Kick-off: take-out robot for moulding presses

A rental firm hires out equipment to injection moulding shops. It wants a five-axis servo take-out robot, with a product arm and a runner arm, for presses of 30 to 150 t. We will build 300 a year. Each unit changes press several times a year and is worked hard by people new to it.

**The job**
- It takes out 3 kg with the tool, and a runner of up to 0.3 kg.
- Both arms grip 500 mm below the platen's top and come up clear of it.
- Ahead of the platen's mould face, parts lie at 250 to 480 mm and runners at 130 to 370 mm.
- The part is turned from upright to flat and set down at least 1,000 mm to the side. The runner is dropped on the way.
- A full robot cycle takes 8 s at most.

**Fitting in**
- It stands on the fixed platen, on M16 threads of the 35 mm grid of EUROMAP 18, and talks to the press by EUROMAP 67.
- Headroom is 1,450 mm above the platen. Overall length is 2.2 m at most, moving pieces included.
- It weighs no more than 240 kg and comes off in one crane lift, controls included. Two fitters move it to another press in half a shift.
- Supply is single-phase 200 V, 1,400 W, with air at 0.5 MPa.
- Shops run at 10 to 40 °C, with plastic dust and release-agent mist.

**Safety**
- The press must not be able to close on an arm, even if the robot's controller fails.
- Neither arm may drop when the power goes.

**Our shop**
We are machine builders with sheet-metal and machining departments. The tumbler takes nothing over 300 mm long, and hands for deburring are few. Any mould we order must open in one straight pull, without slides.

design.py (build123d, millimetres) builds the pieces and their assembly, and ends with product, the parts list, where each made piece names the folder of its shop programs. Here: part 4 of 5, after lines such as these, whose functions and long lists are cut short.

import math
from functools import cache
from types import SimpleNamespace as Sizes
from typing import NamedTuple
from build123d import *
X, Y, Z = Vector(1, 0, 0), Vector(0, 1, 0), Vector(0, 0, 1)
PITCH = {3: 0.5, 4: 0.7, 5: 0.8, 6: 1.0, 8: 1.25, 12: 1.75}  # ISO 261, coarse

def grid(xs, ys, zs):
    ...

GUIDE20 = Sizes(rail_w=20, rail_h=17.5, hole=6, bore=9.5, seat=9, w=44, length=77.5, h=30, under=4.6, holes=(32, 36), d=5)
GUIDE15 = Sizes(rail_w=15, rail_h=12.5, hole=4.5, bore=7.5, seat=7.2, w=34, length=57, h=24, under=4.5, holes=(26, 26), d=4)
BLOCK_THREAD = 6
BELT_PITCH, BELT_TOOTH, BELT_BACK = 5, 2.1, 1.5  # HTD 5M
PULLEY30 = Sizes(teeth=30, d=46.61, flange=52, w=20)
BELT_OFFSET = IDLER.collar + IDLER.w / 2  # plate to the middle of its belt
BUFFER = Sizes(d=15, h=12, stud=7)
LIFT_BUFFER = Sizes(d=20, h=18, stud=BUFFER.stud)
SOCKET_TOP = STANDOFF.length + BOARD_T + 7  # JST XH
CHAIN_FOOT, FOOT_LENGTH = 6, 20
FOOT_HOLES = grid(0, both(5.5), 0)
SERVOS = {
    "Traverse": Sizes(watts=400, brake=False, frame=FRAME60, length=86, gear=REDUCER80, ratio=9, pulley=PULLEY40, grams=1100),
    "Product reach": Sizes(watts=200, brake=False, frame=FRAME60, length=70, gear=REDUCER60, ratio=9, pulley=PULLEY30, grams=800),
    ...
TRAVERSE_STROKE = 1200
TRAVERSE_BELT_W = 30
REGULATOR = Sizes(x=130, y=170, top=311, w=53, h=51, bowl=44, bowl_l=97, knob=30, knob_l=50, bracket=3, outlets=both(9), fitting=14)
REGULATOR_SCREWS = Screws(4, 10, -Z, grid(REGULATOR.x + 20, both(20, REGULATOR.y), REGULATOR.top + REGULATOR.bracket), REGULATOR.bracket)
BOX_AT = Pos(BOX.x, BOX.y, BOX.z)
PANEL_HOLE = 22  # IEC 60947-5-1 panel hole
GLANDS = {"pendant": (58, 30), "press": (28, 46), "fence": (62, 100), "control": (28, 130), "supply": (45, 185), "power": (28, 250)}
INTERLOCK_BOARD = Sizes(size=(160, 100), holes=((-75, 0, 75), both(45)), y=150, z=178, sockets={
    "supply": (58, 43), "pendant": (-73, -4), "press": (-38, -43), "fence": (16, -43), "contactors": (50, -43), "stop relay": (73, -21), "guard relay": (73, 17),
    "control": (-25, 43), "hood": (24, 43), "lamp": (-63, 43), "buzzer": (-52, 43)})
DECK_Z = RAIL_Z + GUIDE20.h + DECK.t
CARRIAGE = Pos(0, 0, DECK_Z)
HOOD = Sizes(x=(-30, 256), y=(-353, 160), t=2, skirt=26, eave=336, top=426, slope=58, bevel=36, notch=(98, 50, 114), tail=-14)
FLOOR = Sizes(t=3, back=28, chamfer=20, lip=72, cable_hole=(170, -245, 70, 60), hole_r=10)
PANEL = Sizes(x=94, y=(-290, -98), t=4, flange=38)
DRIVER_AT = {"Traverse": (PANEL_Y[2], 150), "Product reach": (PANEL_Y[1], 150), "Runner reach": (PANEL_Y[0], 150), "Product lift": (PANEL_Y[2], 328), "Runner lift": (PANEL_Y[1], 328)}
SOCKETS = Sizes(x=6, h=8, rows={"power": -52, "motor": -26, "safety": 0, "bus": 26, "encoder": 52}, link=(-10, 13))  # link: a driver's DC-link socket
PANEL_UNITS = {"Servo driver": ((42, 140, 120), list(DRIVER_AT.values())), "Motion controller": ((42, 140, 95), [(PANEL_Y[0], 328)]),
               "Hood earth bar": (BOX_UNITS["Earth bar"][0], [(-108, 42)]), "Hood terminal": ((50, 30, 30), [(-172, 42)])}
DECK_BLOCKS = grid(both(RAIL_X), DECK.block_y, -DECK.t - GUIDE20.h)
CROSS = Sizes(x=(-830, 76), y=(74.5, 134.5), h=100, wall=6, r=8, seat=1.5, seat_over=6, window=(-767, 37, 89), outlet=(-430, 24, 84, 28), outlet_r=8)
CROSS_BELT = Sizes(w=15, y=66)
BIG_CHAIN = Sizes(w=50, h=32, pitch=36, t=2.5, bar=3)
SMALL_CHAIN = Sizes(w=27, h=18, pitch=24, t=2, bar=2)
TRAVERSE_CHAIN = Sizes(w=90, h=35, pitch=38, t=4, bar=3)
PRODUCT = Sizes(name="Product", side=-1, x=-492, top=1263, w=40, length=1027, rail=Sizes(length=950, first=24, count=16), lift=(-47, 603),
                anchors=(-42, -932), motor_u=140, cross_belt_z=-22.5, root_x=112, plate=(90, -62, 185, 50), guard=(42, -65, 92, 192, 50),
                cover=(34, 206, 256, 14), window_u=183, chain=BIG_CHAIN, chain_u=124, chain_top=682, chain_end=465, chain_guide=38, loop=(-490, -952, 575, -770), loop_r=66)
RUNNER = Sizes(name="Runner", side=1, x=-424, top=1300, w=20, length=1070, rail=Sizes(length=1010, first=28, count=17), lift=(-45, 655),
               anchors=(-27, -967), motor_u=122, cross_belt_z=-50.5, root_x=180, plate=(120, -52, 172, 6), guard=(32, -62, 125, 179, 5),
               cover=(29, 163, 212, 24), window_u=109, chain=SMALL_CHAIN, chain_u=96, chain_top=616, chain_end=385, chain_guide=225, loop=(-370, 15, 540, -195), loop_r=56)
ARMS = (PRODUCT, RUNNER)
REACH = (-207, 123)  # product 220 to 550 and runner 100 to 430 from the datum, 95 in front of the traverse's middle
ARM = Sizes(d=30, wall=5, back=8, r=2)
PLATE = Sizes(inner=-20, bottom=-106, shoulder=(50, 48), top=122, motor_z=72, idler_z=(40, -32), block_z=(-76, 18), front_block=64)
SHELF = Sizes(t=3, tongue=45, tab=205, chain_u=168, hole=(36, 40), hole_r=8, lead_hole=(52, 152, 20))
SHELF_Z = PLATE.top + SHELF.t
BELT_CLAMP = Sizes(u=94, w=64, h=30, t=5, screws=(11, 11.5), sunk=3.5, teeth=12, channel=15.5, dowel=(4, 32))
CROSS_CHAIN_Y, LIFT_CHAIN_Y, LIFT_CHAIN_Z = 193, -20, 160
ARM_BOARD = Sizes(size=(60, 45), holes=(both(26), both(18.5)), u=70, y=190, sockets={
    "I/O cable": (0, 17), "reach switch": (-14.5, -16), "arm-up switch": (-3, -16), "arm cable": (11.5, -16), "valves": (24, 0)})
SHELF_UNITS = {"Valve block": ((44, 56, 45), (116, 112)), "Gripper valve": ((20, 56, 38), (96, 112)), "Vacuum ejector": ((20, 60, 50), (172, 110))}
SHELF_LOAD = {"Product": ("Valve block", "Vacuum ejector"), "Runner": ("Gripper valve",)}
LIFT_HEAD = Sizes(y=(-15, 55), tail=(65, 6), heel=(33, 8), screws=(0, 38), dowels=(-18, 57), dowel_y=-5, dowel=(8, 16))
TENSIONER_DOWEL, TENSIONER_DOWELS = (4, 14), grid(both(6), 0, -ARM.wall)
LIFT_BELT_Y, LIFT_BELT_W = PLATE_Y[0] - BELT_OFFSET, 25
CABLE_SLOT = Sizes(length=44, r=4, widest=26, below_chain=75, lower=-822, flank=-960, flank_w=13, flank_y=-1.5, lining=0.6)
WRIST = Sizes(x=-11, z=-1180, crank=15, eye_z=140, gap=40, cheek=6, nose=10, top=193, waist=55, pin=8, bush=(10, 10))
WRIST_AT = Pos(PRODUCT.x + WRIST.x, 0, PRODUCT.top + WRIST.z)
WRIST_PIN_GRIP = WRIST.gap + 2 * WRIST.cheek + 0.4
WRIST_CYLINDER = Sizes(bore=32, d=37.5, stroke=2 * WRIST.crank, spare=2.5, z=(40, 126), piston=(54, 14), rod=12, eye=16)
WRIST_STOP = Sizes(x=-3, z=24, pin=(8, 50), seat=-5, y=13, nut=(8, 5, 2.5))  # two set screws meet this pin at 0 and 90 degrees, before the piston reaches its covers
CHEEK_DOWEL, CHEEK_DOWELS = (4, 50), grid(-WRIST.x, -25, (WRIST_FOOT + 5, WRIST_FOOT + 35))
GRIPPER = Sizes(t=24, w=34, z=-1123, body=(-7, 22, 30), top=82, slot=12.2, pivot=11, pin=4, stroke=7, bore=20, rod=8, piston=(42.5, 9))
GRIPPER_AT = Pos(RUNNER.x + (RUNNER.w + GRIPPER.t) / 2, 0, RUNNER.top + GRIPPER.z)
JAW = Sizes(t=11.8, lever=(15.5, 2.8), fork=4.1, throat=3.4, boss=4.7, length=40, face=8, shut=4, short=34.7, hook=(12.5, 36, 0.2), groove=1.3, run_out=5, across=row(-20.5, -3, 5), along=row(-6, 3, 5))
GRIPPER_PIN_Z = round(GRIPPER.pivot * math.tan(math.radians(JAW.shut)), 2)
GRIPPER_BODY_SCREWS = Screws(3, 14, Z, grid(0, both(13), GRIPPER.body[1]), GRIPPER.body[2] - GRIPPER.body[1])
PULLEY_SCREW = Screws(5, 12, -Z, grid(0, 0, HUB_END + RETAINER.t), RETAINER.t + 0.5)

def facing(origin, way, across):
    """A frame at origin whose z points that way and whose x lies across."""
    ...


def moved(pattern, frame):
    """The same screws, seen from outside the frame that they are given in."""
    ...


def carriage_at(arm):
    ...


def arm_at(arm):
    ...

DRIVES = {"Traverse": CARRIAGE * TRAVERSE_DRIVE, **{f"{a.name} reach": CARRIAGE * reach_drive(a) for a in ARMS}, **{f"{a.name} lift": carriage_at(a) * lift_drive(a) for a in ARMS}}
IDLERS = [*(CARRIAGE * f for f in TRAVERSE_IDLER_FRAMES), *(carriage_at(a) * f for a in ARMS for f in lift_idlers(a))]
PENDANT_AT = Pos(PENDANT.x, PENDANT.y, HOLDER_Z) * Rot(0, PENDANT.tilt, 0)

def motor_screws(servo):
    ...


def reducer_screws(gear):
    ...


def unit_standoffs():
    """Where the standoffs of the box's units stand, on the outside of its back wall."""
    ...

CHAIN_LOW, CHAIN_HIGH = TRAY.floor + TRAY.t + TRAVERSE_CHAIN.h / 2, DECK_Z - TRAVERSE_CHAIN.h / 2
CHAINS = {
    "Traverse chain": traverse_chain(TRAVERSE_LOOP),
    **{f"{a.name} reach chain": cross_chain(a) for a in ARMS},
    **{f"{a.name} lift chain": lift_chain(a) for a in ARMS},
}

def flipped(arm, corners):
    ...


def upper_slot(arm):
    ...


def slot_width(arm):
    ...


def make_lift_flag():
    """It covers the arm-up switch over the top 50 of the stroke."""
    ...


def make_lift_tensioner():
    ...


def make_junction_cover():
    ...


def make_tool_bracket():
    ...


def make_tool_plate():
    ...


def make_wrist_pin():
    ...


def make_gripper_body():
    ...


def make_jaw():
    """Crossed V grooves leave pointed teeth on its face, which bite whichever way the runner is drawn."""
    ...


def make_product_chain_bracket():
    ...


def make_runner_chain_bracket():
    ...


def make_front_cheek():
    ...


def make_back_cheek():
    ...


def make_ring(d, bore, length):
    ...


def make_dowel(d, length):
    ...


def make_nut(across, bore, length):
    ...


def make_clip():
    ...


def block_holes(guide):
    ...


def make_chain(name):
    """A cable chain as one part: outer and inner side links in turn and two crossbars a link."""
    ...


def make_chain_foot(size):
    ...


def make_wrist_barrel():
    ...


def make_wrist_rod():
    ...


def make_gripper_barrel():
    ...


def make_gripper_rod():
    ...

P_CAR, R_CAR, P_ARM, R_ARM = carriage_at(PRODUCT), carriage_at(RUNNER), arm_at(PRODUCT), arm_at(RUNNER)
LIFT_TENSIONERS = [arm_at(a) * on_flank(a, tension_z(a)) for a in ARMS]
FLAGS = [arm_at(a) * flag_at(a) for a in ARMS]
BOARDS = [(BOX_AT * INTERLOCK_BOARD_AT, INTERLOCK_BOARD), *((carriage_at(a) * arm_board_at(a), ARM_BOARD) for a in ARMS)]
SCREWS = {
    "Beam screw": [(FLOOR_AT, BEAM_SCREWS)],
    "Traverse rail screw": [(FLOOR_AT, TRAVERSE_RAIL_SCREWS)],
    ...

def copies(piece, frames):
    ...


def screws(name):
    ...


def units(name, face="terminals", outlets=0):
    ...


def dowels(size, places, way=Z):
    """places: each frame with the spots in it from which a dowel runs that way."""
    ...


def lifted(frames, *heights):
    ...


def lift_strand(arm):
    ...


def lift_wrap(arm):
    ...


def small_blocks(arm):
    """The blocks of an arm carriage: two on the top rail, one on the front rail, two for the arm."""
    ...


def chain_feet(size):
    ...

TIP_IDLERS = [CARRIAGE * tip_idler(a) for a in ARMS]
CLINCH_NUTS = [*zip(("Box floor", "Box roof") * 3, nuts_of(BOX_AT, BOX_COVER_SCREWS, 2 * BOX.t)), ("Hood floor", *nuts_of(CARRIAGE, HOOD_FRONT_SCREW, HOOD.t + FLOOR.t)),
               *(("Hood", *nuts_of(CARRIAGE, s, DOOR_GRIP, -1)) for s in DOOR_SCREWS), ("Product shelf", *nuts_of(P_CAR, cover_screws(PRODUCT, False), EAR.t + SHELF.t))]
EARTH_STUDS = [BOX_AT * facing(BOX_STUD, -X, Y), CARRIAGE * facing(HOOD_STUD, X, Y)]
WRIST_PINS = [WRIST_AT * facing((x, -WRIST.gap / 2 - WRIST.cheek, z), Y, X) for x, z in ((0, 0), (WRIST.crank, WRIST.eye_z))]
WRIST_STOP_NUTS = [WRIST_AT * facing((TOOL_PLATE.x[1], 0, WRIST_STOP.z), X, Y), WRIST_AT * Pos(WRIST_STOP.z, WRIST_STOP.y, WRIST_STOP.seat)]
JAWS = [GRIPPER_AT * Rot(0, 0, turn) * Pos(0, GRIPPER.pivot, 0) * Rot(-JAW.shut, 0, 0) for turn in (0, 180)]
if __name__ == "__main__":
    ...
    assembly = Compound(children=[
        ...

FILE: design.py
        *copies(make_lift_flag(), FLAGS),  # Lift flag
        *copies(make_lift_tensioner(), LIFT_TENSIONERS),  # Lift tensioner
        lift_strand(PRODUCT),  # Product lift belt-1
        lift_wrap(PRODUCT),  # Product lift belt wrap-1
        lift_strand(RUNNER),  # Runner lift belt-1
        lift_wrap(RUNNER),  # Runner lift belt wrap-1
        P_ARM * make_product_chain_bracket(),  # Product chain bracket-1
        R_ARM * make_runner_chain_bracket(),  # Runner chain bracket-1
        CHAINS["Traverse chain"].frame * make_chain("Traverse chain"),  # Traverse chain-1
        CHAINS["Product reach chain"].frame * make_chain("Product reach chain"),  # Product reach chain-1
        CHAINS["Runner reach chain"].frame * make_chain("Runner reach chain"),  # Runner reach chain-1
        CHAINS["Product lift chain"].frame * make_chain("Product lift chain"),  # Product lift chain-1
        CHAINS["Runner lift chain"].frame * make_chain("Runner lift chain"),  # Runner lift chain-1
        *copies(make_chain_foot(TRAVERSE_CHAIN), chain_feet(TRAVERSE_CHAIN)),  # Wide chain foot
        *copies(make_chain_foot(BIG_CHAIN), chain_feet(BIG_CHAIN)),  # Chain foot
        *copies(make_chain_foot(SMALL_CHAIN), chain_feet(SMALL_CHAIN)),  # Small chain foot
        *units("Tool coupler"),  # Tool coupler
        P_ARM * make_junction_cover(),  # Junction cover-1
        WRIST_AT * make_front_cheek(),  # Front cheek-1
        WRIST_AT * make_back_cheek(),  # Back cheek-1
        *dowels(CHEEK_DOWEL, [(WRIST_AT, CHEEK_DOWELS)], Y),  # Cheek dowel
        *dowels(WRIST_STOP.pin, [(WRIST_AT, grid(WRIST_STOP.x, -WRIST_STOP.pin[1] / 2, WRIST_STOP.z))], Y),  # Wrist stop pin
        *copies(make_nut(*WRIST_STOP.nut), WRIST_STOP_NUTS),  # Wrist stop nut
        WRIST_AT * Pos(WRIST.crank, 0, 0) * make_wrist_barrel(),  # Wrist cylinder-1
        WRIST_AT * Pos(WRIST.crank, 0, 0) * make_wrist_rod(),  # Wrist rod-1
        WRIST_AT * make_tool_bracket(),  # Tool bracket-1
        WRIST_AT * make_tool_plate(),  # Tool plate-1
        *copies(make_ring(WRIST.bush[0], WRIST.pin, WRIST.bush[1]), [WRIST_AT * facing((0, side * (WRIST.gap / 2 - 0.2), 0), -side * Y, X) for side in (-1, 1)]),  # Wrist bush
        WRIST_AT * facing((WRIST.crank, -18, -WRIST.crank), Y, X) * make_dowel(WRIST.pin, 36),  # Crank pin-1
        *copies(make_wrist_pin(), WRIST_PINS),  # Wrist pin
        *copies(make_clip(), lifted(WRIST_PINS, WRIST_PIN_GRIP + 0.05)),  # Wrist clip
        GRIPPER_AT * make_gripper_body(),  # Gripper body-1
        GRIPPER_AT * make_gripper_barrel(),  # Gripper cylinder-1
        GRIPPER_AT * make_gripper_rod(),  # Gripper rod-1
        GRIPPER_AT * facing((-6, 0, GRIPPER_PIN_Z), X, Y) * make_dowel(GRIPPER.pin, 12),  # Gripper cross pin-1
        *copies(make_jaw(), JAWS),  # Jaw
        *copies(make_dowel(GRIPPER.pin, GRIPPER.t), [f * facing((-GRIPPER.t / 2, 0, 0), X, Y) for f in JAWS]),  # Jaw pin
        *screws("Beam screw"),  # Beam screw
        *screws("Traverse rail screw"),  # Traverse rail screw
        *screws("End stop screw"),  # End stop screw
        *screws("Cap screw"),  # Cap screw
        *screws("Anchor screw"),  # Anchor screw
        *screws("Traverse clamp screw"),  # Traverse clamp screw
        *screws("Tension block screw"),  # Tension block screw
        *screws("Traverse tension screw"),  # Traverse tension screw
        *screws("Traverse dog screw"),  # Traverse dog screw
        *screws("Area cam screw"),  # Area cam screw
        *screws("Tray screw"),  # Tray screw
        *screws("Bracket screw"),  # Bracket screw
        *screws("Regulator bracket screw"),  # Regulator bracket screw
        *screws("Regulator screw"),  # Regulator screw
        *screws("Box screw"),  # Box screw
        *screws("Box cover screw"),  # Box cover screw
        *screws("Box unit screw"),  # Box unit screw
        *screws("Board screw"),  # Board screw
        *screws("Pendant screw"),  # Pendant screw
        *screws("Deck screw"),  # Deck screw
        *screws("Striker screw"),  # Striker screw
        *screws("Area switch screw"),  # Area switch screw
        *screws("Cable guard screw"),  # Cable guard screw
        *screws("Drive plate screw"),  # Drive plate screw
        *screws("Floor screw"),  # Floor screw
        *screws("Panel screw"),  # Panel screw
        *screws("Panel unit screw"),  # Panel unit screw
        *screws("Hood screw"),  # Hood screw
        *screws("Hood back screw"),  # Hood back screw
        *screws("Traverse reducer screw"),  # Traverse reducer screw
        *screws("Reducer screw"),  # Reducer screw
        *screws("Motor screw"),  # Motor screw
        *screws("Pulley screw"),  # Pulley screw
        *screws("Idler screw"),  # Idler screw
        *screws("Switch screw"),  # Switch screw
        *screws("Crosswise rail screw"),  # Crosswise rail screw
        *screws("Lug screw"),  # Lug screw
        *screws("Crosswise tray screw"),  # Crosswise tray screw
        *screws("Reach dog screw"),  # Reach dog screw
        *screws("Long post screw"),  # Long post screw
        *screws("Short post screw"),  # Short post screw
        *screws("Post foot screw"),  # Post foot screw
        *screws("Jack screw"),  # Jack screw
        *screws("Lift block screw"),  # Lift block screw
        *screws("Front block screw"),  # Front block screw
        *screws("Top block screw"),  # Top block screw
        *screws("Reach striker screw"),  # Reach striker screw
        *screws("Top plate screw"),  # Top plate screw
        *screws("Stay screw"),  # Stay screw
        *screws("Shelf screw"),  # Shelf screw
        *screws("Belt jaw screw"),  # Belt jaw screw
        *screws("Guard screw"),  # Guard screw
        *screws("Cover screw"),  # Cover screw
        *screws("Valve screw"),  # Valve screw
        *screws("Arm rail screw"),  # Arm rail screw
        *screws("Chain bracket screw"),  # Chain bracket screw
        *screws("Lift tension screw"),  # Lift tension screw
        *screws("Lift head screw"),  # Lift head screw
        *screws("Lift anchor screw"),  # Lift anchor screw
        *screws("Lift clamp screw"),  # Lift clamp screw
        *screws("Flag screw"),  # Flag screw
        *screws("Chain screw"),  # Chain screw
        *screws("Junction screw"),  # Junction screw
        *screws("Coupler screw"),  # Coupler screw
        *screws("Cheek screw"),  # Cheek screw
        *screws("Tool plate screw"),  # Tool plate screw
        *screws("Wrist stop screw"),  # Wrist stop screw
        *screws("Gripper body screw"),  # Gripper body screw
        *screws("Gripper screw"),  # Gripper screw
    ])


# ================================================================ the product
WHITE, BARE, DARK = "#e9ebee paint", "aluminium", "blackened steel"
STEEL, SHEET, ALLOY, TURNING = "mild steel S235", "steel DC01", "aluminium 6061-T6", "free-cutting steel 11SMnPb30"
MADE = [
    (STEEL, WHITE, "Base foot, Base side, Base web, Base belly, Base saddle, Traverse beam, Crosswise beam, Beam lug, Beam plate, Box channel, Box plate, Area cam"),
    (STEEL, "steel", "Rail pad"),
    (STEEL, "zinc steel", "Traverse clamp, Lift clamp, Belt jaw, Lift flag, Traverse striker, Reach striker"),
    (SHEET, WHITE, "Chain tray, Crosswise tray, Regulator bracket, Box body, Box floor, Box roof, Box cover, Hood, Hood side, Hood floor, Product guard, Runner guard, Junction cover"),
    (SHEET, "zinc steel", "Driver panel, Product chain bracket, Runner chain bracket, Product shelf, Runner shelf, Cable guard"),
    (SHEET, "steel", "Block shim"),
    (SHEET, "grey paint", "Pendant holder"),
    (ALLOY, BARE, "Traverse anchor, Tension block, Deck, Drive plate, Motor plate, Long post, Short post, Idler, Idler spacer, Tip spacer, Tip ring, Tip collar, Tip sleeve, Product plate, Runner plate, "
                  "Product top plate, Runner top plate, Shelf stay, Switch spacer, Belt pad, Product lift head, Runner lift head, Lift anchor, Lift tensioner, Front cheek, Back cheek, Tool bracket, Tool plate"),
    (ALLOY, "black anodised aluminium", "Gripper body"),
    ("aluminium 6063-T6", BARE, "Product arm, Runner arm"),
    (TURNING, DARK, "Idler pin, Tip pin, Pulley retainer, Traverse dog, Reach dog"),
    ("steel C45", DARK, "Wrist pin, Jaw"),
    ("ABS", "#e9ebee plastic", "End cap, Tip cap, Product cover, Runner cover"),
    ("ABS V0", "#e9ebee plastic", "Hood door"),
    ("ABS", "#26282b plastic", "Pendant back"),
    ("ABS", "#8c8e92 plastic", "Pendant front"),
    ("FR4", "green plastic", "Interlock board, Arm board"),
]


def bought(name, material, finish, grams=None, **more):
    return {"bought": name, "material": material, "finish": finish, **({"grams": grams} if grams else {}), **more}


def female(spots, way, d, depth, start=0.0, pitch=None):
    return [{"male": False, "d": d, "pitch": pitch or PITCH[d], "from": tuple(Vector(s) + way * start), "to": tuple(Vector(s) + way * (start + depth))} for s in spots]


def takes(*patterns):
    """The tapped holes that tap() cuts for these screws."""
    return [t for s in patterns for t in female(s.spots, s.way, s.d, math.ceil(s.length - s.grip + 1.5 * PITCH[s.d]), s.grip)]


def male(d, pitch, length):
    return [{"male": True, "d": d, "pitch": pitch, "from": (0, 0, 0), "to": (0, 0, -length)}]


def servo_pieces(name, servo):
    motor = f"AC servo motor 200 V {servo.watts} W, {servo.frame.w} flange, absolute encoder{', 24 V brake 1.5 N m' if servo.brake else ''}"
    reducer, (case, sun, output) = f"planetary reducer size {servo.gear.w}, {servo.ratio}:1, for {servo.frame.w} flange", servo.gear.grams
    return {
        f"{name} motor": bought(motor, "aluminium", "#1d1d20 paint", round(0.75 * servo.grams)),
        f"{name} rotor": bought(motor, "steel", "steel", round(0.25 * servo.grams)),
        f"{name} reducer": bought(reducer, "aluminium", "#55575b paint", case, threads=takes(reducer_screws(servo.gear), motor_screws(servo))),
        f"{name} sun": bought(reducer, "steel", "steel", sun),
        f"{name} output": bought(reducer, "steel", "steel", output, threads=takes(PULLEY_SCREW)),
    }


def belt(w, kind):
    """The open belts are bent backward over their idlers, and so have high-flex cord; it bears 65 N a millimetre of width."""
    return bought(f"toothed belt HTD 5M, {w} wide, {'high-flex ' if kind == 'open' else ''}steel cord, {kind}", "TPU", "#26272a rubber")


def chain_name(size):
    return f"cable chain {size.w} x {size.h} with end brackets"


GUIDE20_NAME, GUIDE15_NAME = "linear guide size 20", "linear guide size 15"
WRIST_AIR, GRIPPER_AIR = "air cylinder 32 x 35 with rear eye, air cushions, speed controllers and two reed switches", "air cylinder 20 x 7 with switch"
PIECES = {
    **{name: {"folder": name.lower().replace(" ", "_"), "material": material, "finish": finish} for material, finish, names in MADE for name in names.split(", ")},
    **{name: {"bought": "{0.kind} {1}{0.d}x{0.length}".format(uses[0][1], "" if uses[0][1].kind == "TAPPING" else "M")} for name, uses in SCREWS.items()},
    **{name: piece for axis, servo in SERVOS.items() for name, piece in servo_pieces(axis, servo).items()},
    **{name: bought(chain_name(chain.size), "PA6-GF30", "#18181a plastic") for name, chain in CHAINS.items()},
    **{name: bought(chain_name(size), "steel", DARK, threads=female(FOOT_HOLES, Z, 4, CHAIN_FOOT)) for name, size in (("Wide chain foot", TRAVERSE_CHAIN), ("Chain foot", BIG_CHAIN), ("Small chain foot", SMALL_CHAIN))},
    "Traverse rail": bought(GUIDE20_NAME, "steel", "#5c5a5e steel", 3470),
    "Traverse block": bought(GUIDE20_NAME, "steel", "steel", 300, threads=female(block_holes(GUIDE20), -Z, GUIDE20.d, BLOCK_THREAD)),
    "Crosswise rail": bought(GUIDE15_NAME, "steel", "steel", 850),
    "Product rail": bought(GUIDE15_NAME, "steel", "steel", 1190),
    "Runner rail": bought(GUIDE15_NAME, "steel", "steel", 1260),
    "Small block": bought(GUIDE15_NAME, "steel", "steel", 150, threads=female(block_holes(GUIDE15), -Z, GUIDE15.d, BLOCK_THREAD)),
    # Strand and wrap are one length of belt
    "Traverse belt": belt(TRAVERSE_BELT_W, "open"), "Traverse belt wrap": belt(TRAVERSE_BELT_W, "open"),
    **{f"{a.name} lift belt{part}": belt(LIFT_BELT_W, "open") for a in ARMS for part in ("", " wrap")},
    **{f"{a.name} reach belt": belt(CROSS_BELT.w, f"{a.name.lower()} loop") for a in ARMS},
    "Traverse pulley": bought("toothed pulley HTD 5M, 40 teeth, bore 19 with keyway", "aluminium", BARE, 230),
    "Tip idler": bought("toothed idler pulley HTD 5M, 30 teeth, flanged, bored for two 6902", "aluminium", BARE),
    "Large pulley": bought("toothed pulley HTD 5M, 40 teeth, bore 14 with keyway", "aluminium", BARE, 240),
    "Small pulley": bought("toothed pulley HTD 5M, 30 teeth, bore 14 with keyway", "aluminium", BARE, 90),
    "Inner ring": {"bought": "BEARING 6902"}, "Outer ring": {"bought": "BEARING 6902"},
    "Idler washer": bought("large washer ISO 7093 size 6", "steel", "zinc steel"),
    "Post washer": bought("hardened clamping washer DIN 6340 size 6", "steel", DARK),
    "Wrist stop nut": {"bought": "ISO4035 M5"}, "Standoff": {"bought": "STANDOFF M3x10"}, "Wrist clip": {"bought": "DIN6799 6"}, "Gland": {"bought": "GLAND M16"},
    "Unit standoff": {"bought": "STANDOFF M4x6"}, "Clinch nut": {"bought": "CLINCH M4"}, "Earth stud": {"bought": "STUD M4x10"}, "Earth washer": {"bought": "ISO7089 M4"}, "Earth nut": {"bought": "ISO4032 M4"},
    **{f"{name} edging": bought(f"rubber edge strip for {t} mm sheet", "rubber EPDM", "black rubber") for name, t in (("Floor", FLOOR.t), ("Beam", CROSS.wall), ("Shelf", SHELF.t))},
    **{f"{name} grommet": bought(f"oblong rubber grommet for a {w} x {CABLE_SLOT.length} slot", "rubber EPDM", "black rubber")
       for name, w in (*((f"{a.name} arm", slot_width(a)) for a in ARMS), ("Flank", CABLE_SLOT.flank_w))},
    "Grommet": bought("rubber grommet for a 20 mm hole", "rubber EPDM", "black rubber"), "Box grommet": bought("rubber grommet for a 20 mm hole in 2 mm sheet", "rubber EPDM", "black rubber"),
    "Cord bush": bought("strain relief bush for 9 mm cord", "TPE", "black rubber"),
    "End stop": bought("urethane end stop 28 x 32 x 20 with bonded steel face and two steel sleeves for M5", "TPU", "#2a2a2c rubber", 35),
    "Beam dowel": {"bought": "ISO2338 10x20"}, "Crank pin": {"bought": "ISO2338 8x36"},
    "Jaw pin": {"bought": "ISO2338 4x24"}, "Gripper cross pin": bought("hardened dowel pin ISO 8734 4 x 12", "steel", "steel"), "Wrist stop pin": bought("hardened dowel pin ISO 8734 8 x 50", "steel", "steel"),
    **{name: {"bought": "ISO2338 {}x{}".format(*size)} for name, size in (("Belt jaw dowel", BELT_CLAMP.dowel), ("Head dowel", LIFT_HEAD.dowel), ("Tensioner dowel", TENSIONER_DOWEL), ("Cheek dowel", CHEEK_DOWEL))},
    "Wrist bush": bought("sintered bronze bush 8 x 10 x 10", "sintered bronze", "bronze"),
    "Buffer": bought("urethane buffer 15 x 12 with M5 stud", "TPU", "#2a2a2c rubber", 5, threads=male(5, PITCH[5], BUFFER.stud)),
    "Lift buffer": bought("urethane buffer 20 x 18 with M5 stud", "TPU", "#2a2a2c rubber", 10, threads=male(5, PITCH[5], LIFT_BUFFER.stud)),
    "Proximity switch": bought("inductive proximity switch 24 V 100 mA, PNP, normally open, range 4 mm, 12 x 12 x 30", "PBT-GF30", "#d9a520 plastic", 15),
    "Filter regulator": bought("air filter regulator G1/4, 0.05 to 0.85 MPa", "aluminium", "#b9b7a8 paint", 450, threads=takes(moved(REGULATOR_SCREWS, Pos(-REGULATOR.x, -REGULATOR.y, -REGULATOR.top)))),
    "Breaker": bought("two-pole circuit breaker 250 V 15 A", "PBT-GF30 V0", "#3a3b3e plastic", 260),
    "Contactor": bought("contactor 250 V 20 A, 24 V coil, with mirror contact", "PA6-GF30 V0", "#c9cbcd plastic", 330),
    "Safety relay": bought("safety relay 24 V 3 W, two channels with cross-fault detection, monitored reset, one instant and two 0.5 s delayed contacts", "PA6 V0", "#e3c018 plastic", 220),
    "Hood terminal": bought("terminal strip 24 V, 32 ways", "PA6 V0", "#9a9c9e plastic", 60),
    **{name: bought("earth terminal bar, 4 x 6 mm2", "brass C360", "brass", 45) for name in ("Earth bar", "Hood earth bar")},
    "Noise filter": bought("mains noise filter 250 V 16 A", "steel", "zinc steel", 300),
    "Control supply": bought("power supply 200 V to 24 V 4.5 A", "aluminium", BARE, 420),
    "Brake supply": bought("power supply 200 V to 24 V 2.5 A", "aluminium", BARE, 300),
    "Servo driver": bought("servo driver 200 V, to 400 W, 9.3 A peak, with safe torque off, quick-stop input, dynamic brake, brake chopper and socket for a common DC link", "PC-ABS V0", "#2b2d33 plastic", 900),
    "Motion controller": bought("motion controller 24 V 10 W with fieldbus and I/O", "PC-ABS V0", "#55585e plastic", 450),
    "Braking resistor": bought("braking resistor 50 ohm 80 W", "aluminium", "gold", 200),
    "Valve block": bought("valve manifold, a 5/2 and a 3/2 solenoid valve 24 V 1 W", "aluminium", "#d5d6d2 plastic", 280),
    "Gripper valve": bought("5/2 solenoid valve 24 V 1 W on its base", "aluminium", "#d5d6d2 plastic", 110),
    "Vacuum ejector": bought("air-saving vacuum ejector with suction valve, blow-off valve and vacuum switch 24 V 2 W", "PBT-GF30", "#e2e2de plastic", 130),
    "Tool coupler": bought("coupling block for vacuum tube, chuck air and tool signals", "PBT-GF30", "#3a3b3e plastic", 35),
    "Power lamp": bought("amber panel lamp 24 V 0.5 W, 22 mm", "PC", "#ffb000 plastic", 25, threads=male(PANEL_HOLE, 1, 14)),
    "Buzzer": bought("panel buzzer 24 V 0.5 W, 22 mm", "ABS", "#141416 plastic", 35, threads=male(PANEL_HOLE, 1, 14)),
    "Stop button": bought("emergency stop button, four break contacts, 22 mm", "PA6", "#c0281e plastic", 45, threads=male(PANEL_HOLE, 1, 14)),
    "Mode switch": bought("key switch automatic / teach, three make contacts, 22 mm", "PA6", "#2f3134 plastic", 40, threads=male(PANEL_HOLE, 1, 14)),
    "Enabling switch": bought("three-position enabling switch, two channels, 22 mm", "PA6", "#e3c018 plastic", 20, threads=male(PANEL_HOLE, 1, 14)),
    "Panel nut": bought("panel nut M22 x 1", "PA6", "black plastic", 3, threads=female([(0, 0, 0)], Z, PANEL_HOLE, 5, pitch=1)),
    "Gland nut": bought("gland lock nut M16 x 1.5", "PA6", "grey plastic", 2, threads=female([(0, 0, 0)], Z, 16, 5, pitch=1.5)),
    "Touch screen": bought("touch screen module 7.5 inch, 24 V 8 W, with processor card", "glass", "#4a4a52 plastic", 650),
    "Keypad": bought("self-adhesive membrane keypad, 16 keys, the reset key on a pair of its own", "PET", "#2f3134 plastic", 10),
    "Wrist cylinder": bought(WRIST_AIR, "aluminium", BARE, 300), "Wrist rod": bought(WRIST_AIR, "steel", "steel", 110),
    "Gripper cylinder": bought(GRIPPER_AIR, "aluminium", "#1d1d20 paint", 95, threads=takes(GRIPPER_BODY_SCREWS)), "Gripper rod": bought(GRIPPER_AIR, "steel", "steel", 25),
}


# ---------------------------------------------------------------- order of assembly; each step also says which body its copies belong to
BODIES = {"frame": []}


def named(name, *numbers):
    return [f"{name}-{n}" for n in numbers or (1,)]


def put(body, names, way=None, travel=300, **more):
    BODIES.setdefault(body, []).extend(names)
    return [{"put": names, **({"from": tuple(way), "travel": travel} if way else {}), **more}]


def pair(first, second, way=None, travel=300):
    """The fixed and the moving parts of a bought unit, each as (body, copy)."""
    steps = [put(body, [name], way, travel)[0] for body, name in (*first, *second)]
    return [{**steps[0], "put": [step["put"][0] for step in steps]}]


def group(name, steps, way=None, travel=300, **more):
    return [{"group": name, "steps": steps}, {"put": ["@" + name], **({"from": tuple(way), "travel": travel} if way else {}), **more}]


def screw(body, name, *uses, travel=0):
    """Drives the screws of that name: all of them, or those of the uses listed."""
    steps, count = [], 0
    for k, (frame, pattern) in enumerate(SCREWS[name]):
        numbers, count = range(count + 1, count + len(pattern.spots) + 1), count + len(pattern.spots)
        if k in uses or not uses:
            steps += put(body, named(name, *numbers), -moved(pattern, frame).way, travel or pattern.length + 5)
    return steps


def axis_of(frame):
    return Plane(frame).z_dir


def fit_drive(k, body):
    """Reducer, pulley and motor of the k-th servo axis, onto their plate."""
    name, way = list(DRIVES)[k], axis_of(list(DRIVES.values())[k])
    rotor, pulley = f"{name.lower()} rotor", f"{name.lower()} pulley"
    return [*pair([(body, f"{name} reducer-1")], [(rotor, f"{name} sun-1"), (pulley, f"{name} output-1")], -way, 60), *(screw(body, "Reducer screw", k - 1) if k else screw(body, "Traverse reducer screw")),
            *put(pulley, [PULLEYS[k]], way, 60), *put(pulley, named("Pulley retainer", k + 1), way, 40), *screw(pulley, "Pulley screw", k),
            *pair([(body, f"{name} motor-1")], [(rotor, f"{name} rotor-1")], -way, 60), *screw(body, "Motor screw", k)]


def fit_bearings(k, body, roller, spacer, way):
    """The k-th roller with its two bearings and the spacer between them."""
    rings = lambda n, side: pair([(body, f"Inner ring-{n}")], [(f"idler {k + 1}", f"Outer ring-{n}")], side, 30)
    return [*put(f"idler {k + 1}", [roller]), *rings(2 * k + 1, -way), *put(body, [spacer], way, 50), *rings(2 * k + 2, way)]


def fit_idler(k, body):
    way = axis_of(IDLERS[k])
    return [*put(body, named("Idler pin", k + 1), way, 50), *group(f"idler {k + 1}", fit_bearings(k, body, f"Idler-{k + 1}", f"Idler spacer-{k + 1}", way), way, 50),
            *put(body, named("Idler washer", k + 1), way, 30), *screw(body, "Idler screw", k)]


def fit_board(k, body, name):
    return [*put(body, [name], axis_of(BOARDS[k][0]), 120), *screw(body, "Board screw", k)]


def fit_nuts(body, sheet, travel=10):
    return [step for n, (name, frame) in enumerate(CLINCH_NUTS, 1) if name == sheet for step in put(body, named("Clinch nut", n), axis_of(frame), travel)]


def fit_stud(k, body):
    way = axis_of(EARTH_STUDS[k])
    return [*put(body, named("Earth stud", k + 1), -way, 20), *put(body, named("Earth washer", k + 1), way, 15), *put(body, named("Earth nut", k + 1), way, 15)]


def fit_chain(k, fixed, moving):
    """A chain is unrolled into its place, link by link."""
    links, (first, last) = (CHAIN_BODY[k], f"{list(CHAINS)[k]}-1"), CHAIN_FEET[k]
    return [{**pair([links, (fixed, first)], [(moving, last)])[0], "in_place": "threaded"}, *screw(fixed, "Chain screw", 2 * k), *screw(moving, "Chain screw", 2 * k + 1)]


def fit_arm_carriage(k):
    """The lift blocks are screwed to their plate while they sit on the arm's rail, which lines them up."""
    arm = ARMS[k]
    n, body, lift, outward = arm.name, f"{arm.name.lower()} carriage", f"{arm.name.lower()} arm", arm.side * X
    bench = [*put(lift, named(f"{n} arm")), *put(lift, named(f"{n} rail"), Y, 40), *screw(lift, "Arm rail screw", k), *put(lift, named(f"{n} arm grommet", 1, 2), -Y, 15),
             *put(lift, named("Head dowel", 2 * k + 1, 2 * k + 2) + named("Tensioner dowel", 2 * k + 1, 2 * k + 2), outward, 20),
             *put(lift, named(f"{n} chain bracket"), -Y, 60), *screw(lift, "Chain bracket screw", k),
             *put(body, named("Small block", 5 * k + 4, 5 * k + 5), Z, 950), *put(body, named(f"{n} plate"), Y, 40), *screw(body, "Lift block screw", k),
             *group(f"{body} top", [*put(body, named(f"{n} top plate")), *put(body, named("Shelf stay", k + 1), Z, 40), *screw(body, "Stay screw", k),
                                    *put(body, named("Proximity switch", 2 * k + 2), -Z, 40), *screw(body, "Switch screw", 2 * k + 1)], Y, 100),
             *screw(body, "Top plate screw", k), *put(body, named("Buffer", 2 * k + 1), -outward, 30), *put(body, named("Lift buffer", k + 1), Z, 30), *put(body, named("Buffer", 2 * k + 2), -Z, 30),
             *put(body, named("Proximity switch", 2 * k + 3), -Y, 40), *screw(body, "Switch screw", 2 * k + 2)]
    return [*group(body, bench, path=[(0, -2, 0), (0, 0, 1150)]), *screw(body, "Top block screw", k), *put(body, named("Block shim", k + 1), -Z, 45), *screw(body, "Front block screw", k),
            *put(body, named("Reach striker", k + 1), path=[tuple(outward * 48), (0, 0, 150)]), *screw(body, "Reach striker screw", k),
            *put(body, named("Belt pad", k + 1), outward, 120), *put(body, named("Belt jaw", k + 1), outward, 120),
            *put(body, named("Belt jaw dowel", 2 * k + 1, 2 * k + 2), -Y, 40), *screw(body, "Belt jaw screw", k),
            *fit_drive(3 + k, body), *fit_idler(2 + 2 * k, body), *fit_idler(3 + 2 * k, body)]

def fit_lift_belt(k):
    arm = ARMS[k]
    n, body, outward, carriage = arm.name, f"{arm.name.lower()} arm", arm.side * X, f"{arm.name.lower()} carriage"
    return [*put(body, named(f"{n} lift head") + named("Lift anchor", k + 1) + named("Lift tensioner", k + 1), outward, 60), *screw(body, "Lift head screw", k),
            *screw(body, "Lift anchor screw", k, 2 + k), *put(body, named(f"{n} lift belt"), in_place="threaded"), *put(carriage, named(f"{n} lift belt wrap"), in_place="threaded"),
            *put(body, named("Lift clamp", 2 * k + 1, 2 * k + 2), outward, 60), *screw(body, "Lift clamp screw", 2 * k, 2 * k + 1), *screw(body, "Lift tension screw", k),
            *put(body, named("Lift flag", k + 1), outward, 60), *screw(body, "Flag screw", k)]


def fit_reach_drive(k):
    arm = ARMS[k]
    return [*group(f"{arm.name.lower()} reach drive", [*put(C, named("Motor plate", k + 1)), *fit_drive(k + 1, C)], Z, 250),
            *put(C, named("Post washer", *range(4 * k + 1, 4 * k + 5)), Z, 20), *screw(C, ("Long post screw", "Short post screw")[k]), *screw(C, "Jack screw", k)]


def fit_shelf(k):
    arm = ARMS[k]
    n, body = arm.name, f"{arm.name.lower()} carriage"
    return [*put(body, named(f"{n} guard"), -Y, 80), *screw(body, "Guard screw", k),
            *group(f"{n.lower()} shelf", [*put(body, named(f"{n} shelf")), *put(body, STANDOFFS[f"{n} shelf"], -Z, 20), *fit_nuts(body, f"{n} shelf"),
                                          *put(body, named("Shelf edging", k + 1) + named("Grommet", k + 1), Z, 10)], Z, 200), *screw(body, "Shelf screw", k, k + 2),
            *put(body, [f"{name}-1" for name in SHELF_LOAD[n]], Z, 100), *screw(body, "Valve screw", *((0, 1), (2,))[k]), *fit_board(k + 1, body, f"Arm board-{k + 1}"),
            *fit_chain(1 + k, "carriage", body), *fit_chain(3 + k, body, f"{n.lower()} arm"), *put(body, named(f"{n} cover"), Z, 200), *screw(body, "Cover screw", k)]


PULLEYS = ("Traverse pulley-1", "Small pulley-1", "Small pulley-2", "Large pulley-1", "Large pulley-2")
STANDOFFS = {"Box body": named("Standoff", *range(1, 7)), "Product shelf": named("Standoff", *range(7, 11)), "Runner shelf": named("Standoff", *range(11, 15))}
CHAIN_FEET = (named("Wide chain foot", 1, 2), *(named("Chain foot", n, n + 1) for n in (1, 3, 5)), named("Small chain foot", 1, 2))
CHAIN_BODY = ("carriage", "product carriage", "runner carriage", "product carriage", "runner carriage")
UNIT_STANDOFFS = named("Unit standoff", *range(1, len(unit_standoffs()) + 1))
F, C, UP = "frame", "carriage", axis_of(PENDANT_AT)
ORDER = [
    # base and beam, each welded and painted
    *put(F, named("Base foot")), *put(F, named("Base side", 1), Z), *put(F, named("Base web", 1, 2), Z), *put(F, named("Base belly"), X), *put(F, named("Base side", 2), X),
    *put(F, named("Base saddle"), Z), *put(F, named("Beam dowel", 1, 2), Z, 40),
    *group("traverse beam", [*put(F, named("Traverse beam")), *put(F, named("Rail pad", 1, 2), Z, 40)], Z), *screw(F, "Beam screw"),
    *put(F, named("Traverse rail", 1, 2), Z, 40), *screw(F, "Traverse rail screw"), *put(C, named("Traverse block", 1, 3), Y, 450), *put(C, named("Traverse block", 2, 4), Y, 200),
    *put(F, named("End stop", 1, 2, 3, 4), Z, 40), *screw(F, "End stop screw", 0, 1, 2, 3), *put(F, named("Traverse dog"), Z, 40), *screw(F, "Traverse dog screw"),
    *put(F, named("Area cam"), Z, 40), *screw(F, "Area cam screw"),
    *put(F, named("Traverse anchor", 1, 2) + named("Tension block", 1, 2), Z, 40), *screw(F, "Anchor screw"), *screw(F, "Tension block screw"), *screw(F, "Traverse tension screw"),
    *put(F, named("Traverse belt"), Z, 40), *put(F, named("Traverse clamp", 1, 2), Z, 40), *screw(F, "Traverse clamp screw"),
    # traverse carriage
    *group("deck", [*put(C, named("Deck")), *put(C, named("Proximity switch", 1), -Z, 40), *screw(C, "Switch screw", 0),
                    *put(C, named("Switch spacer"), -Z, 40), *put(C, named("Proximity switch", 6), -Z, 40), *screw(C, "Area switch screw"),
                    *put(C, named("Traverse striker", 1, 2, 3, 4), -Z, 40), *screw(C, "Striker screw"),
                    *put(C, named("Long post", 1, 2, 3, 4) + named("Short post", 1, 2, 3, 4), Z, 20), *screw(C, "Post foot screw"), *put(C, named("Cable guard"), Z, 90), *screw(C, "Cable guard screw"),
                    *group("traverse drive", [*put(C, named("Drive plate")), *fit_drive(0, C), *fit_idler(0, C), *fit_idler(1, C)], Z, 100), *screw(C, "Drive plate screw")], Z, 100),
    *screw(C, "Deck screw"), *put(C, named("Traverse belt wrap"), in_place="threaded"),
    # crosswise beam
    *group("crosswise beam", [
        *put(C, named("Crosswise beam")), *put(C, named("Beam lug", 1), -Y, 40), *put(C, named("Beam lug", 2), Y, 40),
        *put(C, named("Crosswise rail", 1), Z, 40), *put(C, named("Crosswise rail", 2), -Y, 40), *screw(C, "Crosswise rail screw"),
        *put("runner carriage", named("Small block", 7, 6, 8), -X, 550), *put("product carriage", named("Small block", 1, 2, 3), -X, 400),
        *put(C, named("Tip sleeve"), -X, 60), *group("idler 8", fit_bearings(7, C, "Tip idler-2", "Tip spacer-2", Z), -X, 80), *put(C, named("Tip ring"), -X, 60),
        *group("idler 7", fit_bearings(6, C, "Tip idler-1", "Tip spacer-1", Z), -X, 80), *put(C, named("Tip collar"), -X, 60), *put(C, named("Tip pin"), Z, 110),
        *put(C, named("End stop", 5, 6), Z, 40), *screw(C, "End stop screw", 4, 5), *put(C, named("Beam edging"), Y, 15),
        *put(C, named("Reach dog", 1, 2), Z, 40), *screw(C, "Reach dog screw"), *put(C, named("Crosswise tray"), -Z, 40), *screw(C, "Crosswise tray screw")], Z, 200),
    *screw(C, "Lug screw"), *fit_reach_drive(1), *fit_reach_drive(0),
    *put(C, named("Product reach belt"), in_place="threaded"), *put(C, named("Runner reach belt"), in_place="threaded"),
    # arm carriages and arms
    *fit_arm_carriage(0), *fit_arm_carriage(1), *fit_lift_belt(0), *fit_lift_belt(1),
    *put("product arm", named("Tool coupler"), -Y, 60), *screw("product arm", "Coupler screw"), *put("product arm", named("Flank grommet"), X, 12),
    # wrist: the cheeks sit on their dowels, and are screwed down once the pins are through both
    *put("product arm", named("Cheek dowel", 1, 2), -Y, 60), *put("product arm", named("Front cheek"), -Y, 60), *put("product arm", named("Back cheek"), Y, 60),
    *group("wrist", [*put("tool", named("Tool bracket")), *put("tool", named("Wrist bush", 1), -Y, 30), *put("tool", named("Wrist bush", 2), Y, 30),
                     *pair([("wrist cylinder", "Wrist cylinder-1")], [("wrist rod", "Wrist rod-1")], X, 60), *put("tool", named("Crank pin"), -Y, 60),
                     *screw("tool", "Wrist stop screw", 1, travel=30), *put("tool", named("Wrist stop nut", 2), Z, 10)], -Z, 220),
    *put("product arm", named("Wrist pin", 1, 2) + named("Wrist stop pin"), -Y, 70), *put("product arm", named("Wrist clip", 1, 2), -X, 30), *screw("product arm", "Cheek screw"),
    *group("tool plate", [*put("tool", named("Tool plate")), *screw("tool", "Wrist stop screw", 0), *put("tool", named("Wrist stop nut", 1), X, 10)], -X, 40), *screw("tool", "Tool plate screw"),
    *put("product arm", named("Junction cover"), -Y, 60), *screw("product arm", "Junction screw"),
    # gripper
    *group("gripper", [*pair([("runner arm", "Gripper cylinder-1")], [("gripper rod", "Gripper rod-1")]), *put("runner arm", named("Gripper body"), -Z, 60), *screw("runner arm", "Gripper body screw"),
                       *put("jaw 1", named("Jaw", 1), Y, 40), *put("jaw 2", named("Jaw", 2), -Y, 40), *put("gripper rod", named("Gripper cross pin"), X, 40), *put("runner arm", named("Jaw pin", 1, 2), X, 40)], X, 60),
    *screw("runner arm", "Gripper screw"),
    # shelves, chains and covers of the arm carriages
    *fit_shelf(0), *fit_shelf(1), *put(C, named("Tip cap"), -X, 80), *screw(C, "Cap screw", 2),
    # tray, regulator and control box
    *put(F, named("Chain tray"), X), *screw(F, "Tray screw"),
    *group("regulator", [*put(F, named("Regulator bracket")), *put(F, named("Filter regulator"), -Z, 80), *screw(F, "Regulator screw")], X), *screw(F, "Regulator bracket screw"),
    *group("box bracket", [*put(F, named("Box channel")), *put(F, named("Beam plate"), -X, 40), *put(F, named("Box plate"), X, 40)], X), *screw(F, "Bracket screw"),
    *group("control box", [*put(F, named("Box body")), *put(F, STANDOFFS["Box body"] + UNIT_STANDOFFS, -X, 20),
                           *(step for name in ("Box floor", "Box roof") for step in group(name.lower(), [*put(F, named(name)), *fit_nuts(F, name)], X, 120))], X), *screw(F, "Box screw"),
    *put(F, named("Box grommet"), X, 10),
    *put(F, named("Gland", *range(1, len(GLANDS) + 1)), -Z, 40), *put(F, named("Gland nut", *range(1, len(GLANDS) + 1)), path=[(0, 0, 30), (120, 0, 0)]),
    *put(F, named("Power lamp") + named("Buzzer"), -Y, 60), *put(F, named("Panel nut", 1, 2), path=[(0, 45, 0), (0, 0, -10), (120, 0, 0)]),
    *put(F, named("Breaker") + named("Contactor", 1, 2) + named("Earth bar") + named("Noise filter") + named("Control supply") + named("Safety relay", 1, 2), X, 120), *screw(F, "Box unit screw", travel=100), *fit_board(0, F, "Interlock board-1"),
    *group("box cover", [*put(F, named("Box cover")), *fit_stud(0, F)], X, 120), *screw(F, "Box cover screw"),
    # hood
    *group("hood floor", [*put(C, named("Hood floor")), *fit_nuts(C, "Hood floor"), *put(C, named("Floor edging"), Z, 10)], -Y, 400), *screw(C, "Floor screw"), *fit_chain(0, F, C),
    *group("driver panel", [*put(C, named("Driver panel")), *put(C, named("Servo driver", 1, 2, 3, 4, 5) + named("Motion controller") + named("Hood earth bar") + named("Hood terminal"), X, 100),
                            *put(C, named("Brake supply") + named("Braking resistor"), -X, 100), *screw(C, "Panel unit screw")], Z, 100), *screw(C, "Panel screw", travel=HOOD.top),
    *group("hood", [*put(C, named("Hood")), *fit_nuts(C, "Hood"), *put(C, named("Hood side"), -X, 80), *fit_stud(1, C)], Z, 460), *screw(C, "Hood screw", 0, 1), *screw(C, "Hood back screw"),
    *put(C, named("Hood door"), path=[(42, 0, 0), (0, 0, 450)]), *screw(C, "Hood screw", 2, 3, 4),
    *put(F, named("End cap", 1), Y, 60), *put(F, named("End cap", 2), -Y, 60), *screw(F, "Cap screw", 0, 1),
    # pendant
    *put(F, named("Pendant holder"), X),
    *group("pendant", [*put(F, named("Pendant front")), *put(F, named("Touch screen"), -UP, 40), *put(F, named("Keypad") + named("Stop button") + named("Mode switch"), UP, 60), *put(F, named("Panel nut", 3, 4), -UP, 50),
                       *put(F, named("Cord bush"), -UP, 20),
                       *group("pendant back", [*put(F, named("Pendant back")), *put(F, named("Enabling switch"), -UP, 40), *put(F, named("Panel nut", 5), UP, 40)], -UP, 60), *screw(F, "Pendant screw")], UP, 100),
]


def joined(how, *pairs):
    return [[a if a[-1].isdigit() else a + "-1", b if b[-1].isdigit() else b + "-1", how] for a, b in pairs]


JOINS = [
    # MAG fillet welds on base, beams and bracket; TIG seams on box and hood
    *joined("weld", *((f"Base {plate}", f"Base side-{n}") for n in (1, 2) for plate in ("foot", "web-1", "web-2", "belly", "saddle")),
            *(("Traverse beam", f"Rail pad-{n}") for n in (1, 2)), *(("Crosswise beam", f"Beam lug-{n}") for n in (1, 2)),
            ("Box channel", "Beam plate"), ("Box channel", "Box plate"), ("Box body", "Box floor"), ("Box body", "Box roof"), ("Hood", "Hood side")),
    *joined("press", *((f"Beam dowel-{n}", "Base saddle") for n in (1, 2)), ("Crank pin", "Tool bracket"), ("Gripper cross pin", "Gripper rod"),
            *((f"Wrist bush-{n}", "Tool bracket") for n in (1, 2)), *((f"Jaw pin-{n}", "Gripper body") for n in (1, 2)),
            *((name, sheet) for sheet, names in STANDOFFS.items() for name in names), *((f"Cheek dowel-{n}", "Product arm") for n in (1, 2)), *(("Wrist stop pin", f"{side} cheek") for side in ("Front", "Back")),
            *((f"{dowel} dowel-{2 * k + n}", f"{a.name} {seat}") for dowel, seat in (("Belt jaw", "plate"), ("Head", "arm"), ("Tensioner", "arm")) for k, a in enumerate(ARMS) for n in (1, 2)),
            *((name, "Box body") for name in UNIT_STANDOFFS), *((f"Clinch nut-{n}", sheet) for n, (sheet, _) in enumerate(CLINCH_NUTS, 1)), ("Earth stud-1", "Box cover"), ("Earth stud-2", "Hood side"),
            *((f"Outer ring-{n + 1}", f"Idler-{n // 2 + 1}" if n < 12 else f"Tip idler-{n // 2 - 5}") for n in range(16))),
    *joined("snap", *((f"Wrist clip-{n}", f"Wrist pin-{n}") for n in (1, 2)), ("Floor edging", "Hood floor"), ("Beam edging", "Crosswise beam"), ("Box grommet", "Box body"),
            *((f"{name}-{n}", f"{a.name} shelf") for n, a in enumerate(ARMS, 1) for name in ("Shelf edging", "Grommet")),
            *((f"{a.name} arm grommet-{n}", f"{a.name} arm") for a in ARMS for n in (1, 2)), ("Flank grommet", "Product arm")),
    *joined("glue", ("Touch screen", "Pendant front"), ("Keypad", "Pendant front")),
    *joined("rests", ("Pendant back", "Pendant holder")),
]


# ---------------------------------------------------------------- joints, couples and drives
def joint(name, kind, on, moves, frame, axis=None, span=None, **more):
    return {"name": name, "type": kind, "on": on, "moves": moves, "at": tuple(frame.position), "axis": tuple(axis or axis_of(frame)), **({"range": span} if span else {}), **more}


DRIVE_BODY = (C, C, C, "product carriage", "runner carriage")
IDLER_BODY = (C, C, "product carriage", "product carriage", "runner carriage", "runner carriage", C, C)
JAW_SWING = JAW.shut + math.degrees(math.atan((GRIPPER.stroke - GRIPPER_PIN_Z) / GRIPPER.pivot))
JOINTS = [
    joint("traverse", "slide", F, C, CARRIAGE * Pos(DECK_BLOCKS[0]), -Y, (0, TRAVERSE_STROKE)),
    # The reaches overlap; the controller keeps the tool face 120 from the gripper.
    joint("product reach", "slide", C, "product carriage", small_blocks(PRODUCT)[0], -X, REACH, after={"runner reach": REACH[0]}),
    joint("runner reach", "slide", C, "runner carriage", small_blocks(RUNNER)[0], -X, REACH, after={"product reach": REACH[1]}),
    *(joint(f"{a.name.lower()} lift", "slide", f"{a.name.lower()} carriage", f"{a.name.lower()} arm", small_blocks(a)[3], -Z, a.lift) for a in ARMS),
    joint("wrist", "hinge", "product arm", "tool", WRIST_AT, -Y, (0, 90)),
    joint("wrist cylinder", "hinge", "product arm", "wrist cylinder", WRIST_AT * Pos(WRIST.crank, 0, WRIST.eye_z), -Y, (-1, 4)),
    joint("wrist rod", "slide", "wrist cylinder", "wrist rod", WRIST_AT * Pos(WRIST.crank, 0, WRIST_CYLINDER.piston[0]), Z, (0, WRIST_CYLINDER.stroke)),
    joint("gripper", "slide", "runner arm", "gripper rod", GRIPPER_AT * Pos(0, 0, GRIPPER.piston[0]), -Z, (0, GRIPPER.stroke)),
    *(joint(f"jaw {n}", "hinge", "runner arm", f"jaw {n}", frame, way, (0, JAW_SWING)) for n, frame, way in zip((1, 2), JAWS, (X, -X))),
    *(joint(f"{name.lower()} {part}", "hinge", body, f"{name.lower()} {part}", frame) for (name, frame), body in zip(DRIVES.items(), DRIVE_BODY) for part in ("pulley", "rotor")),
    *(joint(f"idler {k + 1}", "hinge", IDLER_BODY[k], f"idler {k + 1}", frame) for k, frame in enumerate(lifted(IDLERS, BELT_OFFSET) + lifted(TIP_IDLERS, PULLEY30.w / 2))),
]
LOOPS = [
    {"between": ["wrist rod", "tool"], "at": tuple((WRIST_AT * Pos(WRIST.crank, 0, -WRIST.crank)).position), "axis": tuple(Y)},
    *({"between": [f"jaw {n}", "gripper rod"], "type": "slot", "at": tuple((GRIPPER_AT * Pos(0, 0, GRIPPER_PIN_Z)).position), "axis": tuple(X), "along": tuple(Plane(frame).y_dir)}
      for n, frame in enumerate(JAWS, 1)),
]
# For each servo axis: the belt on its pulley, what that belt pulls on, and the way that the pulley turns.
BELTS = (("Traverse belt wrap-1", "Traverse belt-1", 1), ("Product reach belt-1", "Belt jaw-1", 1), ("Runner reach belt-1", "Belt jaw-2", 1),
         ("Product lift belt wrap-1", "Product lift belt-1", -PRODUCT.side), ("Runner lift belt wrap-1", "Runner lift belt-1", -RUNNER.side))
COUPLES = [
    *({"follows": f"{name.lower()} pulley", "drive": name.lower(), "ratio": way * 360 / (servo.pulley.teeth * BELT_PITCH), "between": [pulley, pulled], "belt": on}
      for (name, servo), pulley, (on, pulled, way) in zip(SERVOS.items(), PULLEYS, BELTS)),
    *({"follows": f"{name.lower()} rotor", "drive": f"{name.lower()} pulley", "ratio": servo.ratio, "between": [f"{name} sun-1", f"{name} output-1"], "unit": True} for name, servo in SERVOS.items()),
    # Six idlers roll on the backs of the open belts; the two in the beam's tip are carried round by the reach belts.
    *({"follows": f"idler {k + 1}", "drive": name.lower(), "between": [f"Idler-{k + 1}", f"{name} belt-1"], "friction": True}
      for k, name in enumerate(("Traverse", "Traverse", "Product lift", "Product lift", "Runner lift", "Runner lift"))),
    *({"follows": f"idler {k + 7}", "drive": f"{a.name.lower()} reach pulley", "between": [f"Tip idler-{k + 1}", f"Small pulley-{k + 1}"], "belt": f"{a.name} reach belt-1"} for k, a in enumerate(ARMS)),
]


def servo_drive(name, servo):
    """Rated torque at 3,000 rpm, three times that for a moment, 5,000 rpm at most, and 90% through the reducer."""
    travel = servo.pulley.teeth * BELT_PITCH / servo.ratio
    force = 0.9 * servo.watts / (3000 / 60 * travel / 1000)
    return {"joint": name.lower(), "by": [f"{name} motor-1", f"{name} rotor-1"], "rated": round(force), "peak": round(3 * force), "speed": round(5000 / 60 * travel), "brake": servo.brake}


# ---------------------------------------------------------------- cables and tubes
# Supply rails
#   200 V single phase, 2.4 kVA, 12 A: supply cord (3 x 1.5 mm2) > 15 A breaker > noise filter > two contactors in series > drive power cable
#       (3 x 1.5 mm2, traverse chain) > five servo drivers, looped from plug to plug. Every 200 V link in box and hood is single cores of 1.5 mm2, which the breaker protects.
#   DC link, 283 to 390 V: the five drivers' buses are joined from socket to socket by two cores of 1.5 mm2.
#   Earth: supply cord > box earth bar (box, beam and base; a lead to the cover's stud) > earth core of the drive power cable > hood earth bar (panel, drivers, deck; a lead to the hood's stud) > motor cables.
#   24 V, 4.5 A: control supply behind the filter > interlock board > pendant, lamp, buzzer, safety relays, contactor coils and, by the control cable, the motion controller, arm boards and valves.
#   24 V, 2.5 A: brake supply behind the contactors > brake outputs of the two lift drivers.
#   Air, 0.5 MPa: 8 mm hose > filter regulator > one 6 mm tube to the valves of each arm carriage.
# Consumers
#   Traverse motor 400 W (9.3 A peak), product reach 200 W (5.7 A), runner reach 100 W (2.7 A): each its driver, by a motor cable (4 x 0.75 mm2) and an encoder cable in the hood.
#   Product lift 400 W (9.3 A) and runner lift 200 W (5.7 A): each its driver, by a motor cable with the brake pair (24 V, 0.35 A) and an encoder cable through its reach chain.
#   Braking resistor: the traverse driver's chopper, which serves all five axes through the DC link. The hood is cooled through its louvres and has no fan.
#   Traverse home switch: motion controller. Reach and arm-up switches, vacuum, wrist and grip switches: arm board > I/O cable > hood terminal > motion controller.
#   Valve coils, on the four drivers of an arm board: wrist (5/2), tool chuck (3/2), suction and blow-off on the product side; gripper (5/2) on the runner side.
# Safety circuits; the press plug follows EUROMAP 67
#   Stop relay: two channels through the stop button and the press's stop contacts. The button's other two contacts go straight to the press.
#   Guard relay: two channels through the press's gate and the fence round the drop zone; with the key at teach, the enabling switch bridges them, at 250 mm/s.
#   Either relay first opens RUN, the drivers' quick-stop input: the traverse stands from full speed in 0.17 s and 160 mm. After 0.5 s its delayed contacts open SAFE1 and SAFE2,
#       each of which feeds one contactor and, by the safety cable, one safe-torque-off channel of all five drivers: the power goes, the brakes close, the valves stay.
#       A diode on the interlock board takes each contactor coil's current as it opens.
#   Both relays start again only by the reset key, in series with the contactors' mirror contacts. When the mains fail, each driver shorts its motor (dynamic brake).
#   Mould area free: the area switch goes by hood terminal and safety cable, past the controller, to force-guided relays of the interlock board.
#       The press may close only with the carriage outside it. The controller reads the switch too, and keeps the arms up and drives back out if it has not let go inside the press.
#   Each side feeds the other's contacts: the robot's 24 V (ZA9, ZC9) comes back as mould open (ZA7) and as the ejector's end positions, which two cores of the control cable take on to the motion controller; the press's 24 V (A9) as the permits to close (A6) and to eject (B4).
BLACK, GREY, BLUE, ORANGE = "black rubber", "#8d8f8c rubber", "#2f63b5 plastic", "#d2611e plastic"
RED, VIOLET, EARTH, BROWN, YELLOW = "#c0281e plastic", "#6a3fa0 rubber", "#5fa832 plastic", "#6b4226 plastic", "#d9b520 rubber"
MAINS, MOTOR, ENCODER, SIGNAL, LEAD, WIRE, TUBE, SMALL_TUBE = 9, 7, 6, 5, 3, 2, 6, 4
LIVE, LIVE_AND_EARTH = (BROWN, BLUE), (BROWN, BLUE, EARTH)
LANE_DROP, AIR_LANE = 8, -16.7


def via(body, frame, *spots, radius=0.0):
    return [(body, (frame * Pos(spot)).position, radius) for spot in spots]


def cable(d, finish, *legs):
    """A cable round the corners of its legs, with bends of three diameters' radius where a leg names none."""
    corners = [corner for leg in legs for corner in leg]
    ways = [(b[1] - a[1]).normalized() for a, b in zip(corners, corners[1:])]
    points = [(*corners[0][:2], ways[0])]
    for (body, spot, radius), before, after in zip(corners[1:], ways, ways[1:]):
        back = (radius or 3.1 * d) * math.tan(math.radians(before.get_angle(after)) / 2)
        if back > 0.05:
            points += [(body, spot - before * back, before), (body, spot + after * back, after)]
    points.append((*corners[-1][:2], ways[-1]))
    return {"d": d, "finish": finish, "through": [[body, [round(v, 1) for v in spot], [round(v, 3) for v in way]] for body, spot, way in points]}


def cores(colours, *legs):
    """Single cores of 1.5 mm2, side by side along one way."""
    corners, lines = [corner for leg in legs for corner in leg], []
    ends = {0: (corners[1][1] - corners[0][1]).normalized(), len(corners) - 1: (corners[-1][1] - corners[-2][1]).normalized()}
    for k, colour in enumerate(colours):
        aside = Vector(1, 1, 1) * 0.75 * LEAD * (k - (len(colours) - 1) / 2)
        lines.append(cable(LEAD, colour, [(body, spot + aside - (ends[n] * aside.dot(ends[n]) if n in ends else Vector()), radius) for n, (body, spot, radius) in enumerate(corners)]))
    return lines


def through_chain(name, lane, fixed, moving):
    """The way through a chain, so far to the side of its middle."""
    chain = CHAINS[name]
    spots = [(*corner, lane) for corner in chain.corners[1:-1]]
    split = 1 if len(spots) > 2 else -1
    return via(fixed, chain.frame, *spots[:1 + split], radius=chain.radius) + via(moving, chain.frame, *spots[1 + split:], radius=chain.radius)


def in_box(*spots):
    return via(F, BOX_AT, *spots)


def in_hood(*spots):
    return via(C, CARRIAGE, *spots)


def on_carriage(arm, *spots):
    return via(f"{arm.name.lower()} carriage", carriage_at(arm), *flipped(arm, spots))


def on_arm(arm, *spots):
    return via(f"{arm.name.lower()} arm", arm_at(arm), *spots)


def gland(name, z):
    return (*GLANDS[name], z)


def socket(unit, kind, up=0.0, x=None):
    """A socket on the face of a driver or of the motion controller, or the place at x in front of it."""
    (y, z), depth = (DRIVER_AT[unit], PANEL_UNITS["Servo driver"][0][2]) if unit in DRIVER_AT else (PANEL_UNITS[unit][1][0], PANEL_UNITS[unit][0][2])
    across, along = SOCKETS.link if kind == "link" else (SOCKETS.x, SOCKETS.rows[kind])
    return (x or PANEL.x + PANEL.t + depth + SOCKETS.h, y + across, z + along + up)


def plugged(unit, kind, x, up=0.0):
    return in_hood(socket(unit, kind, up), socket(unit, kind, up, x))


def into_hood(lane):
    """Through the traverse chain and the hood's floor."""
    x = CHAINS["Traverse chain"].frame.position.X + lane
    return through_chain("Traverse chain", lane, F, C) + in_hood((x, FLOOR.cable_hole[1], CHAIN_HIGH - DECK_Z), (x, FLOOR.cable_hole[1], 42))


def to_shelf(arm, k, lane):
    """The k-th line of an arm carriage: under the cable guard, along the crosswise beam, out at its back, and through the reach chain."""
    y, z = beam_lane(arm, k)
    x = CROSS.outlet[0] + arm.side * (4 + 8 * k)
    chain = through_chain(f"{arm.name} reach chain", -lane, C, f"{arm.name.lower()} carriage")
    return in_hood((110, y, z - LANE_DROP), (40, y, z), (x, y, z), (x, CROSS_CHAIN_Y + lane, BIG_CHAIN.h / 2)) + chain


def beam_lane(arm, k):
    return 90 + 9 * k, 22 if arm is PRODUCT else 15


def down_to_beam(arm, k, start, x):
    y, z = beam_lane(arm, k)
    return in_hood((x, y, start), (x, y, z - LANE_DROP))


def port(name, k, end, ahead=0.0):
    """The k-th push-in port at the front (-1) or back (1) end of a unit on a shelf, or a place ahead of it."""
    (w, length, h), (u, y) = SHELF_UNITS[name]
    return (u - 5 * (w // 10 - 1) + 10 * k, y + end * (length / 2 + 8 + ahead), SHELF_Z + h - 10)


def into_arm(arm, start, lane, x, y=-2):
    """From the shelf's front through the lift chain and the arm's upper slot."""
    chain_y, slot, wall = LIFT_CHAIN_Y - arm.chain.w / 2 - lane, upper_slot(arm), (ARM.wall - ARM.d) / 2
    return (on_carriage(arm, (start, 25, SHELF_Z + 8), (arm.chain_u, chain_y, SHELF_Z + 8)) + through_chain(f"{arm.name} lift chain", lane, f"{arm.name.lower()} carriage", f"{arm.name.lower()} arm")
            + on_arm(arm, (0, chain_y, slot + 1.3 * (wall - chain_y)), (x, y, slot - 1.3 * (y - wall))))


def out_of_arm(arm, x, y, to):
    """Out through the arm's lower slot, to so far in front of its middle."""
    wall = (ARM.wall - ARM.d) / 2
    return on_arm(arm, (x, y, CABLE_SLOT.lower + y - wall), (x, to, CABLE_SLOT.lower + to - wall))


def box_socket(name, x, aside=0.0):
    """From a socket of the interlock board straight up to x."""
    y, z = INTERLOCK_BOARD.sockets[name]
    return in_box(*grid((SOCKET_TOP, x), INTERLOCK_BOARD.y + y + aside, INTERLOCK_BOARD.z + z))


def terminal(y, z, x):
    """From a way of the hood terminal straight out to x."""
    (_, _, depth), [(middle_y, middle_z)] = PANEL_UNITS["Hood terminal"]
    return in_hood(*grid((PANEL.x + PANEL.t + depth, x), middle_y + y, middle_z + z))


def arm_socket(arm, name, d):
    x, y = ARM_BOARD.sockets[name]
    return (ARM_BOARD.u + arm.side * x, ARM_BOARD.y + y, PLATE.top + SOCKET_TOP + d / 2)
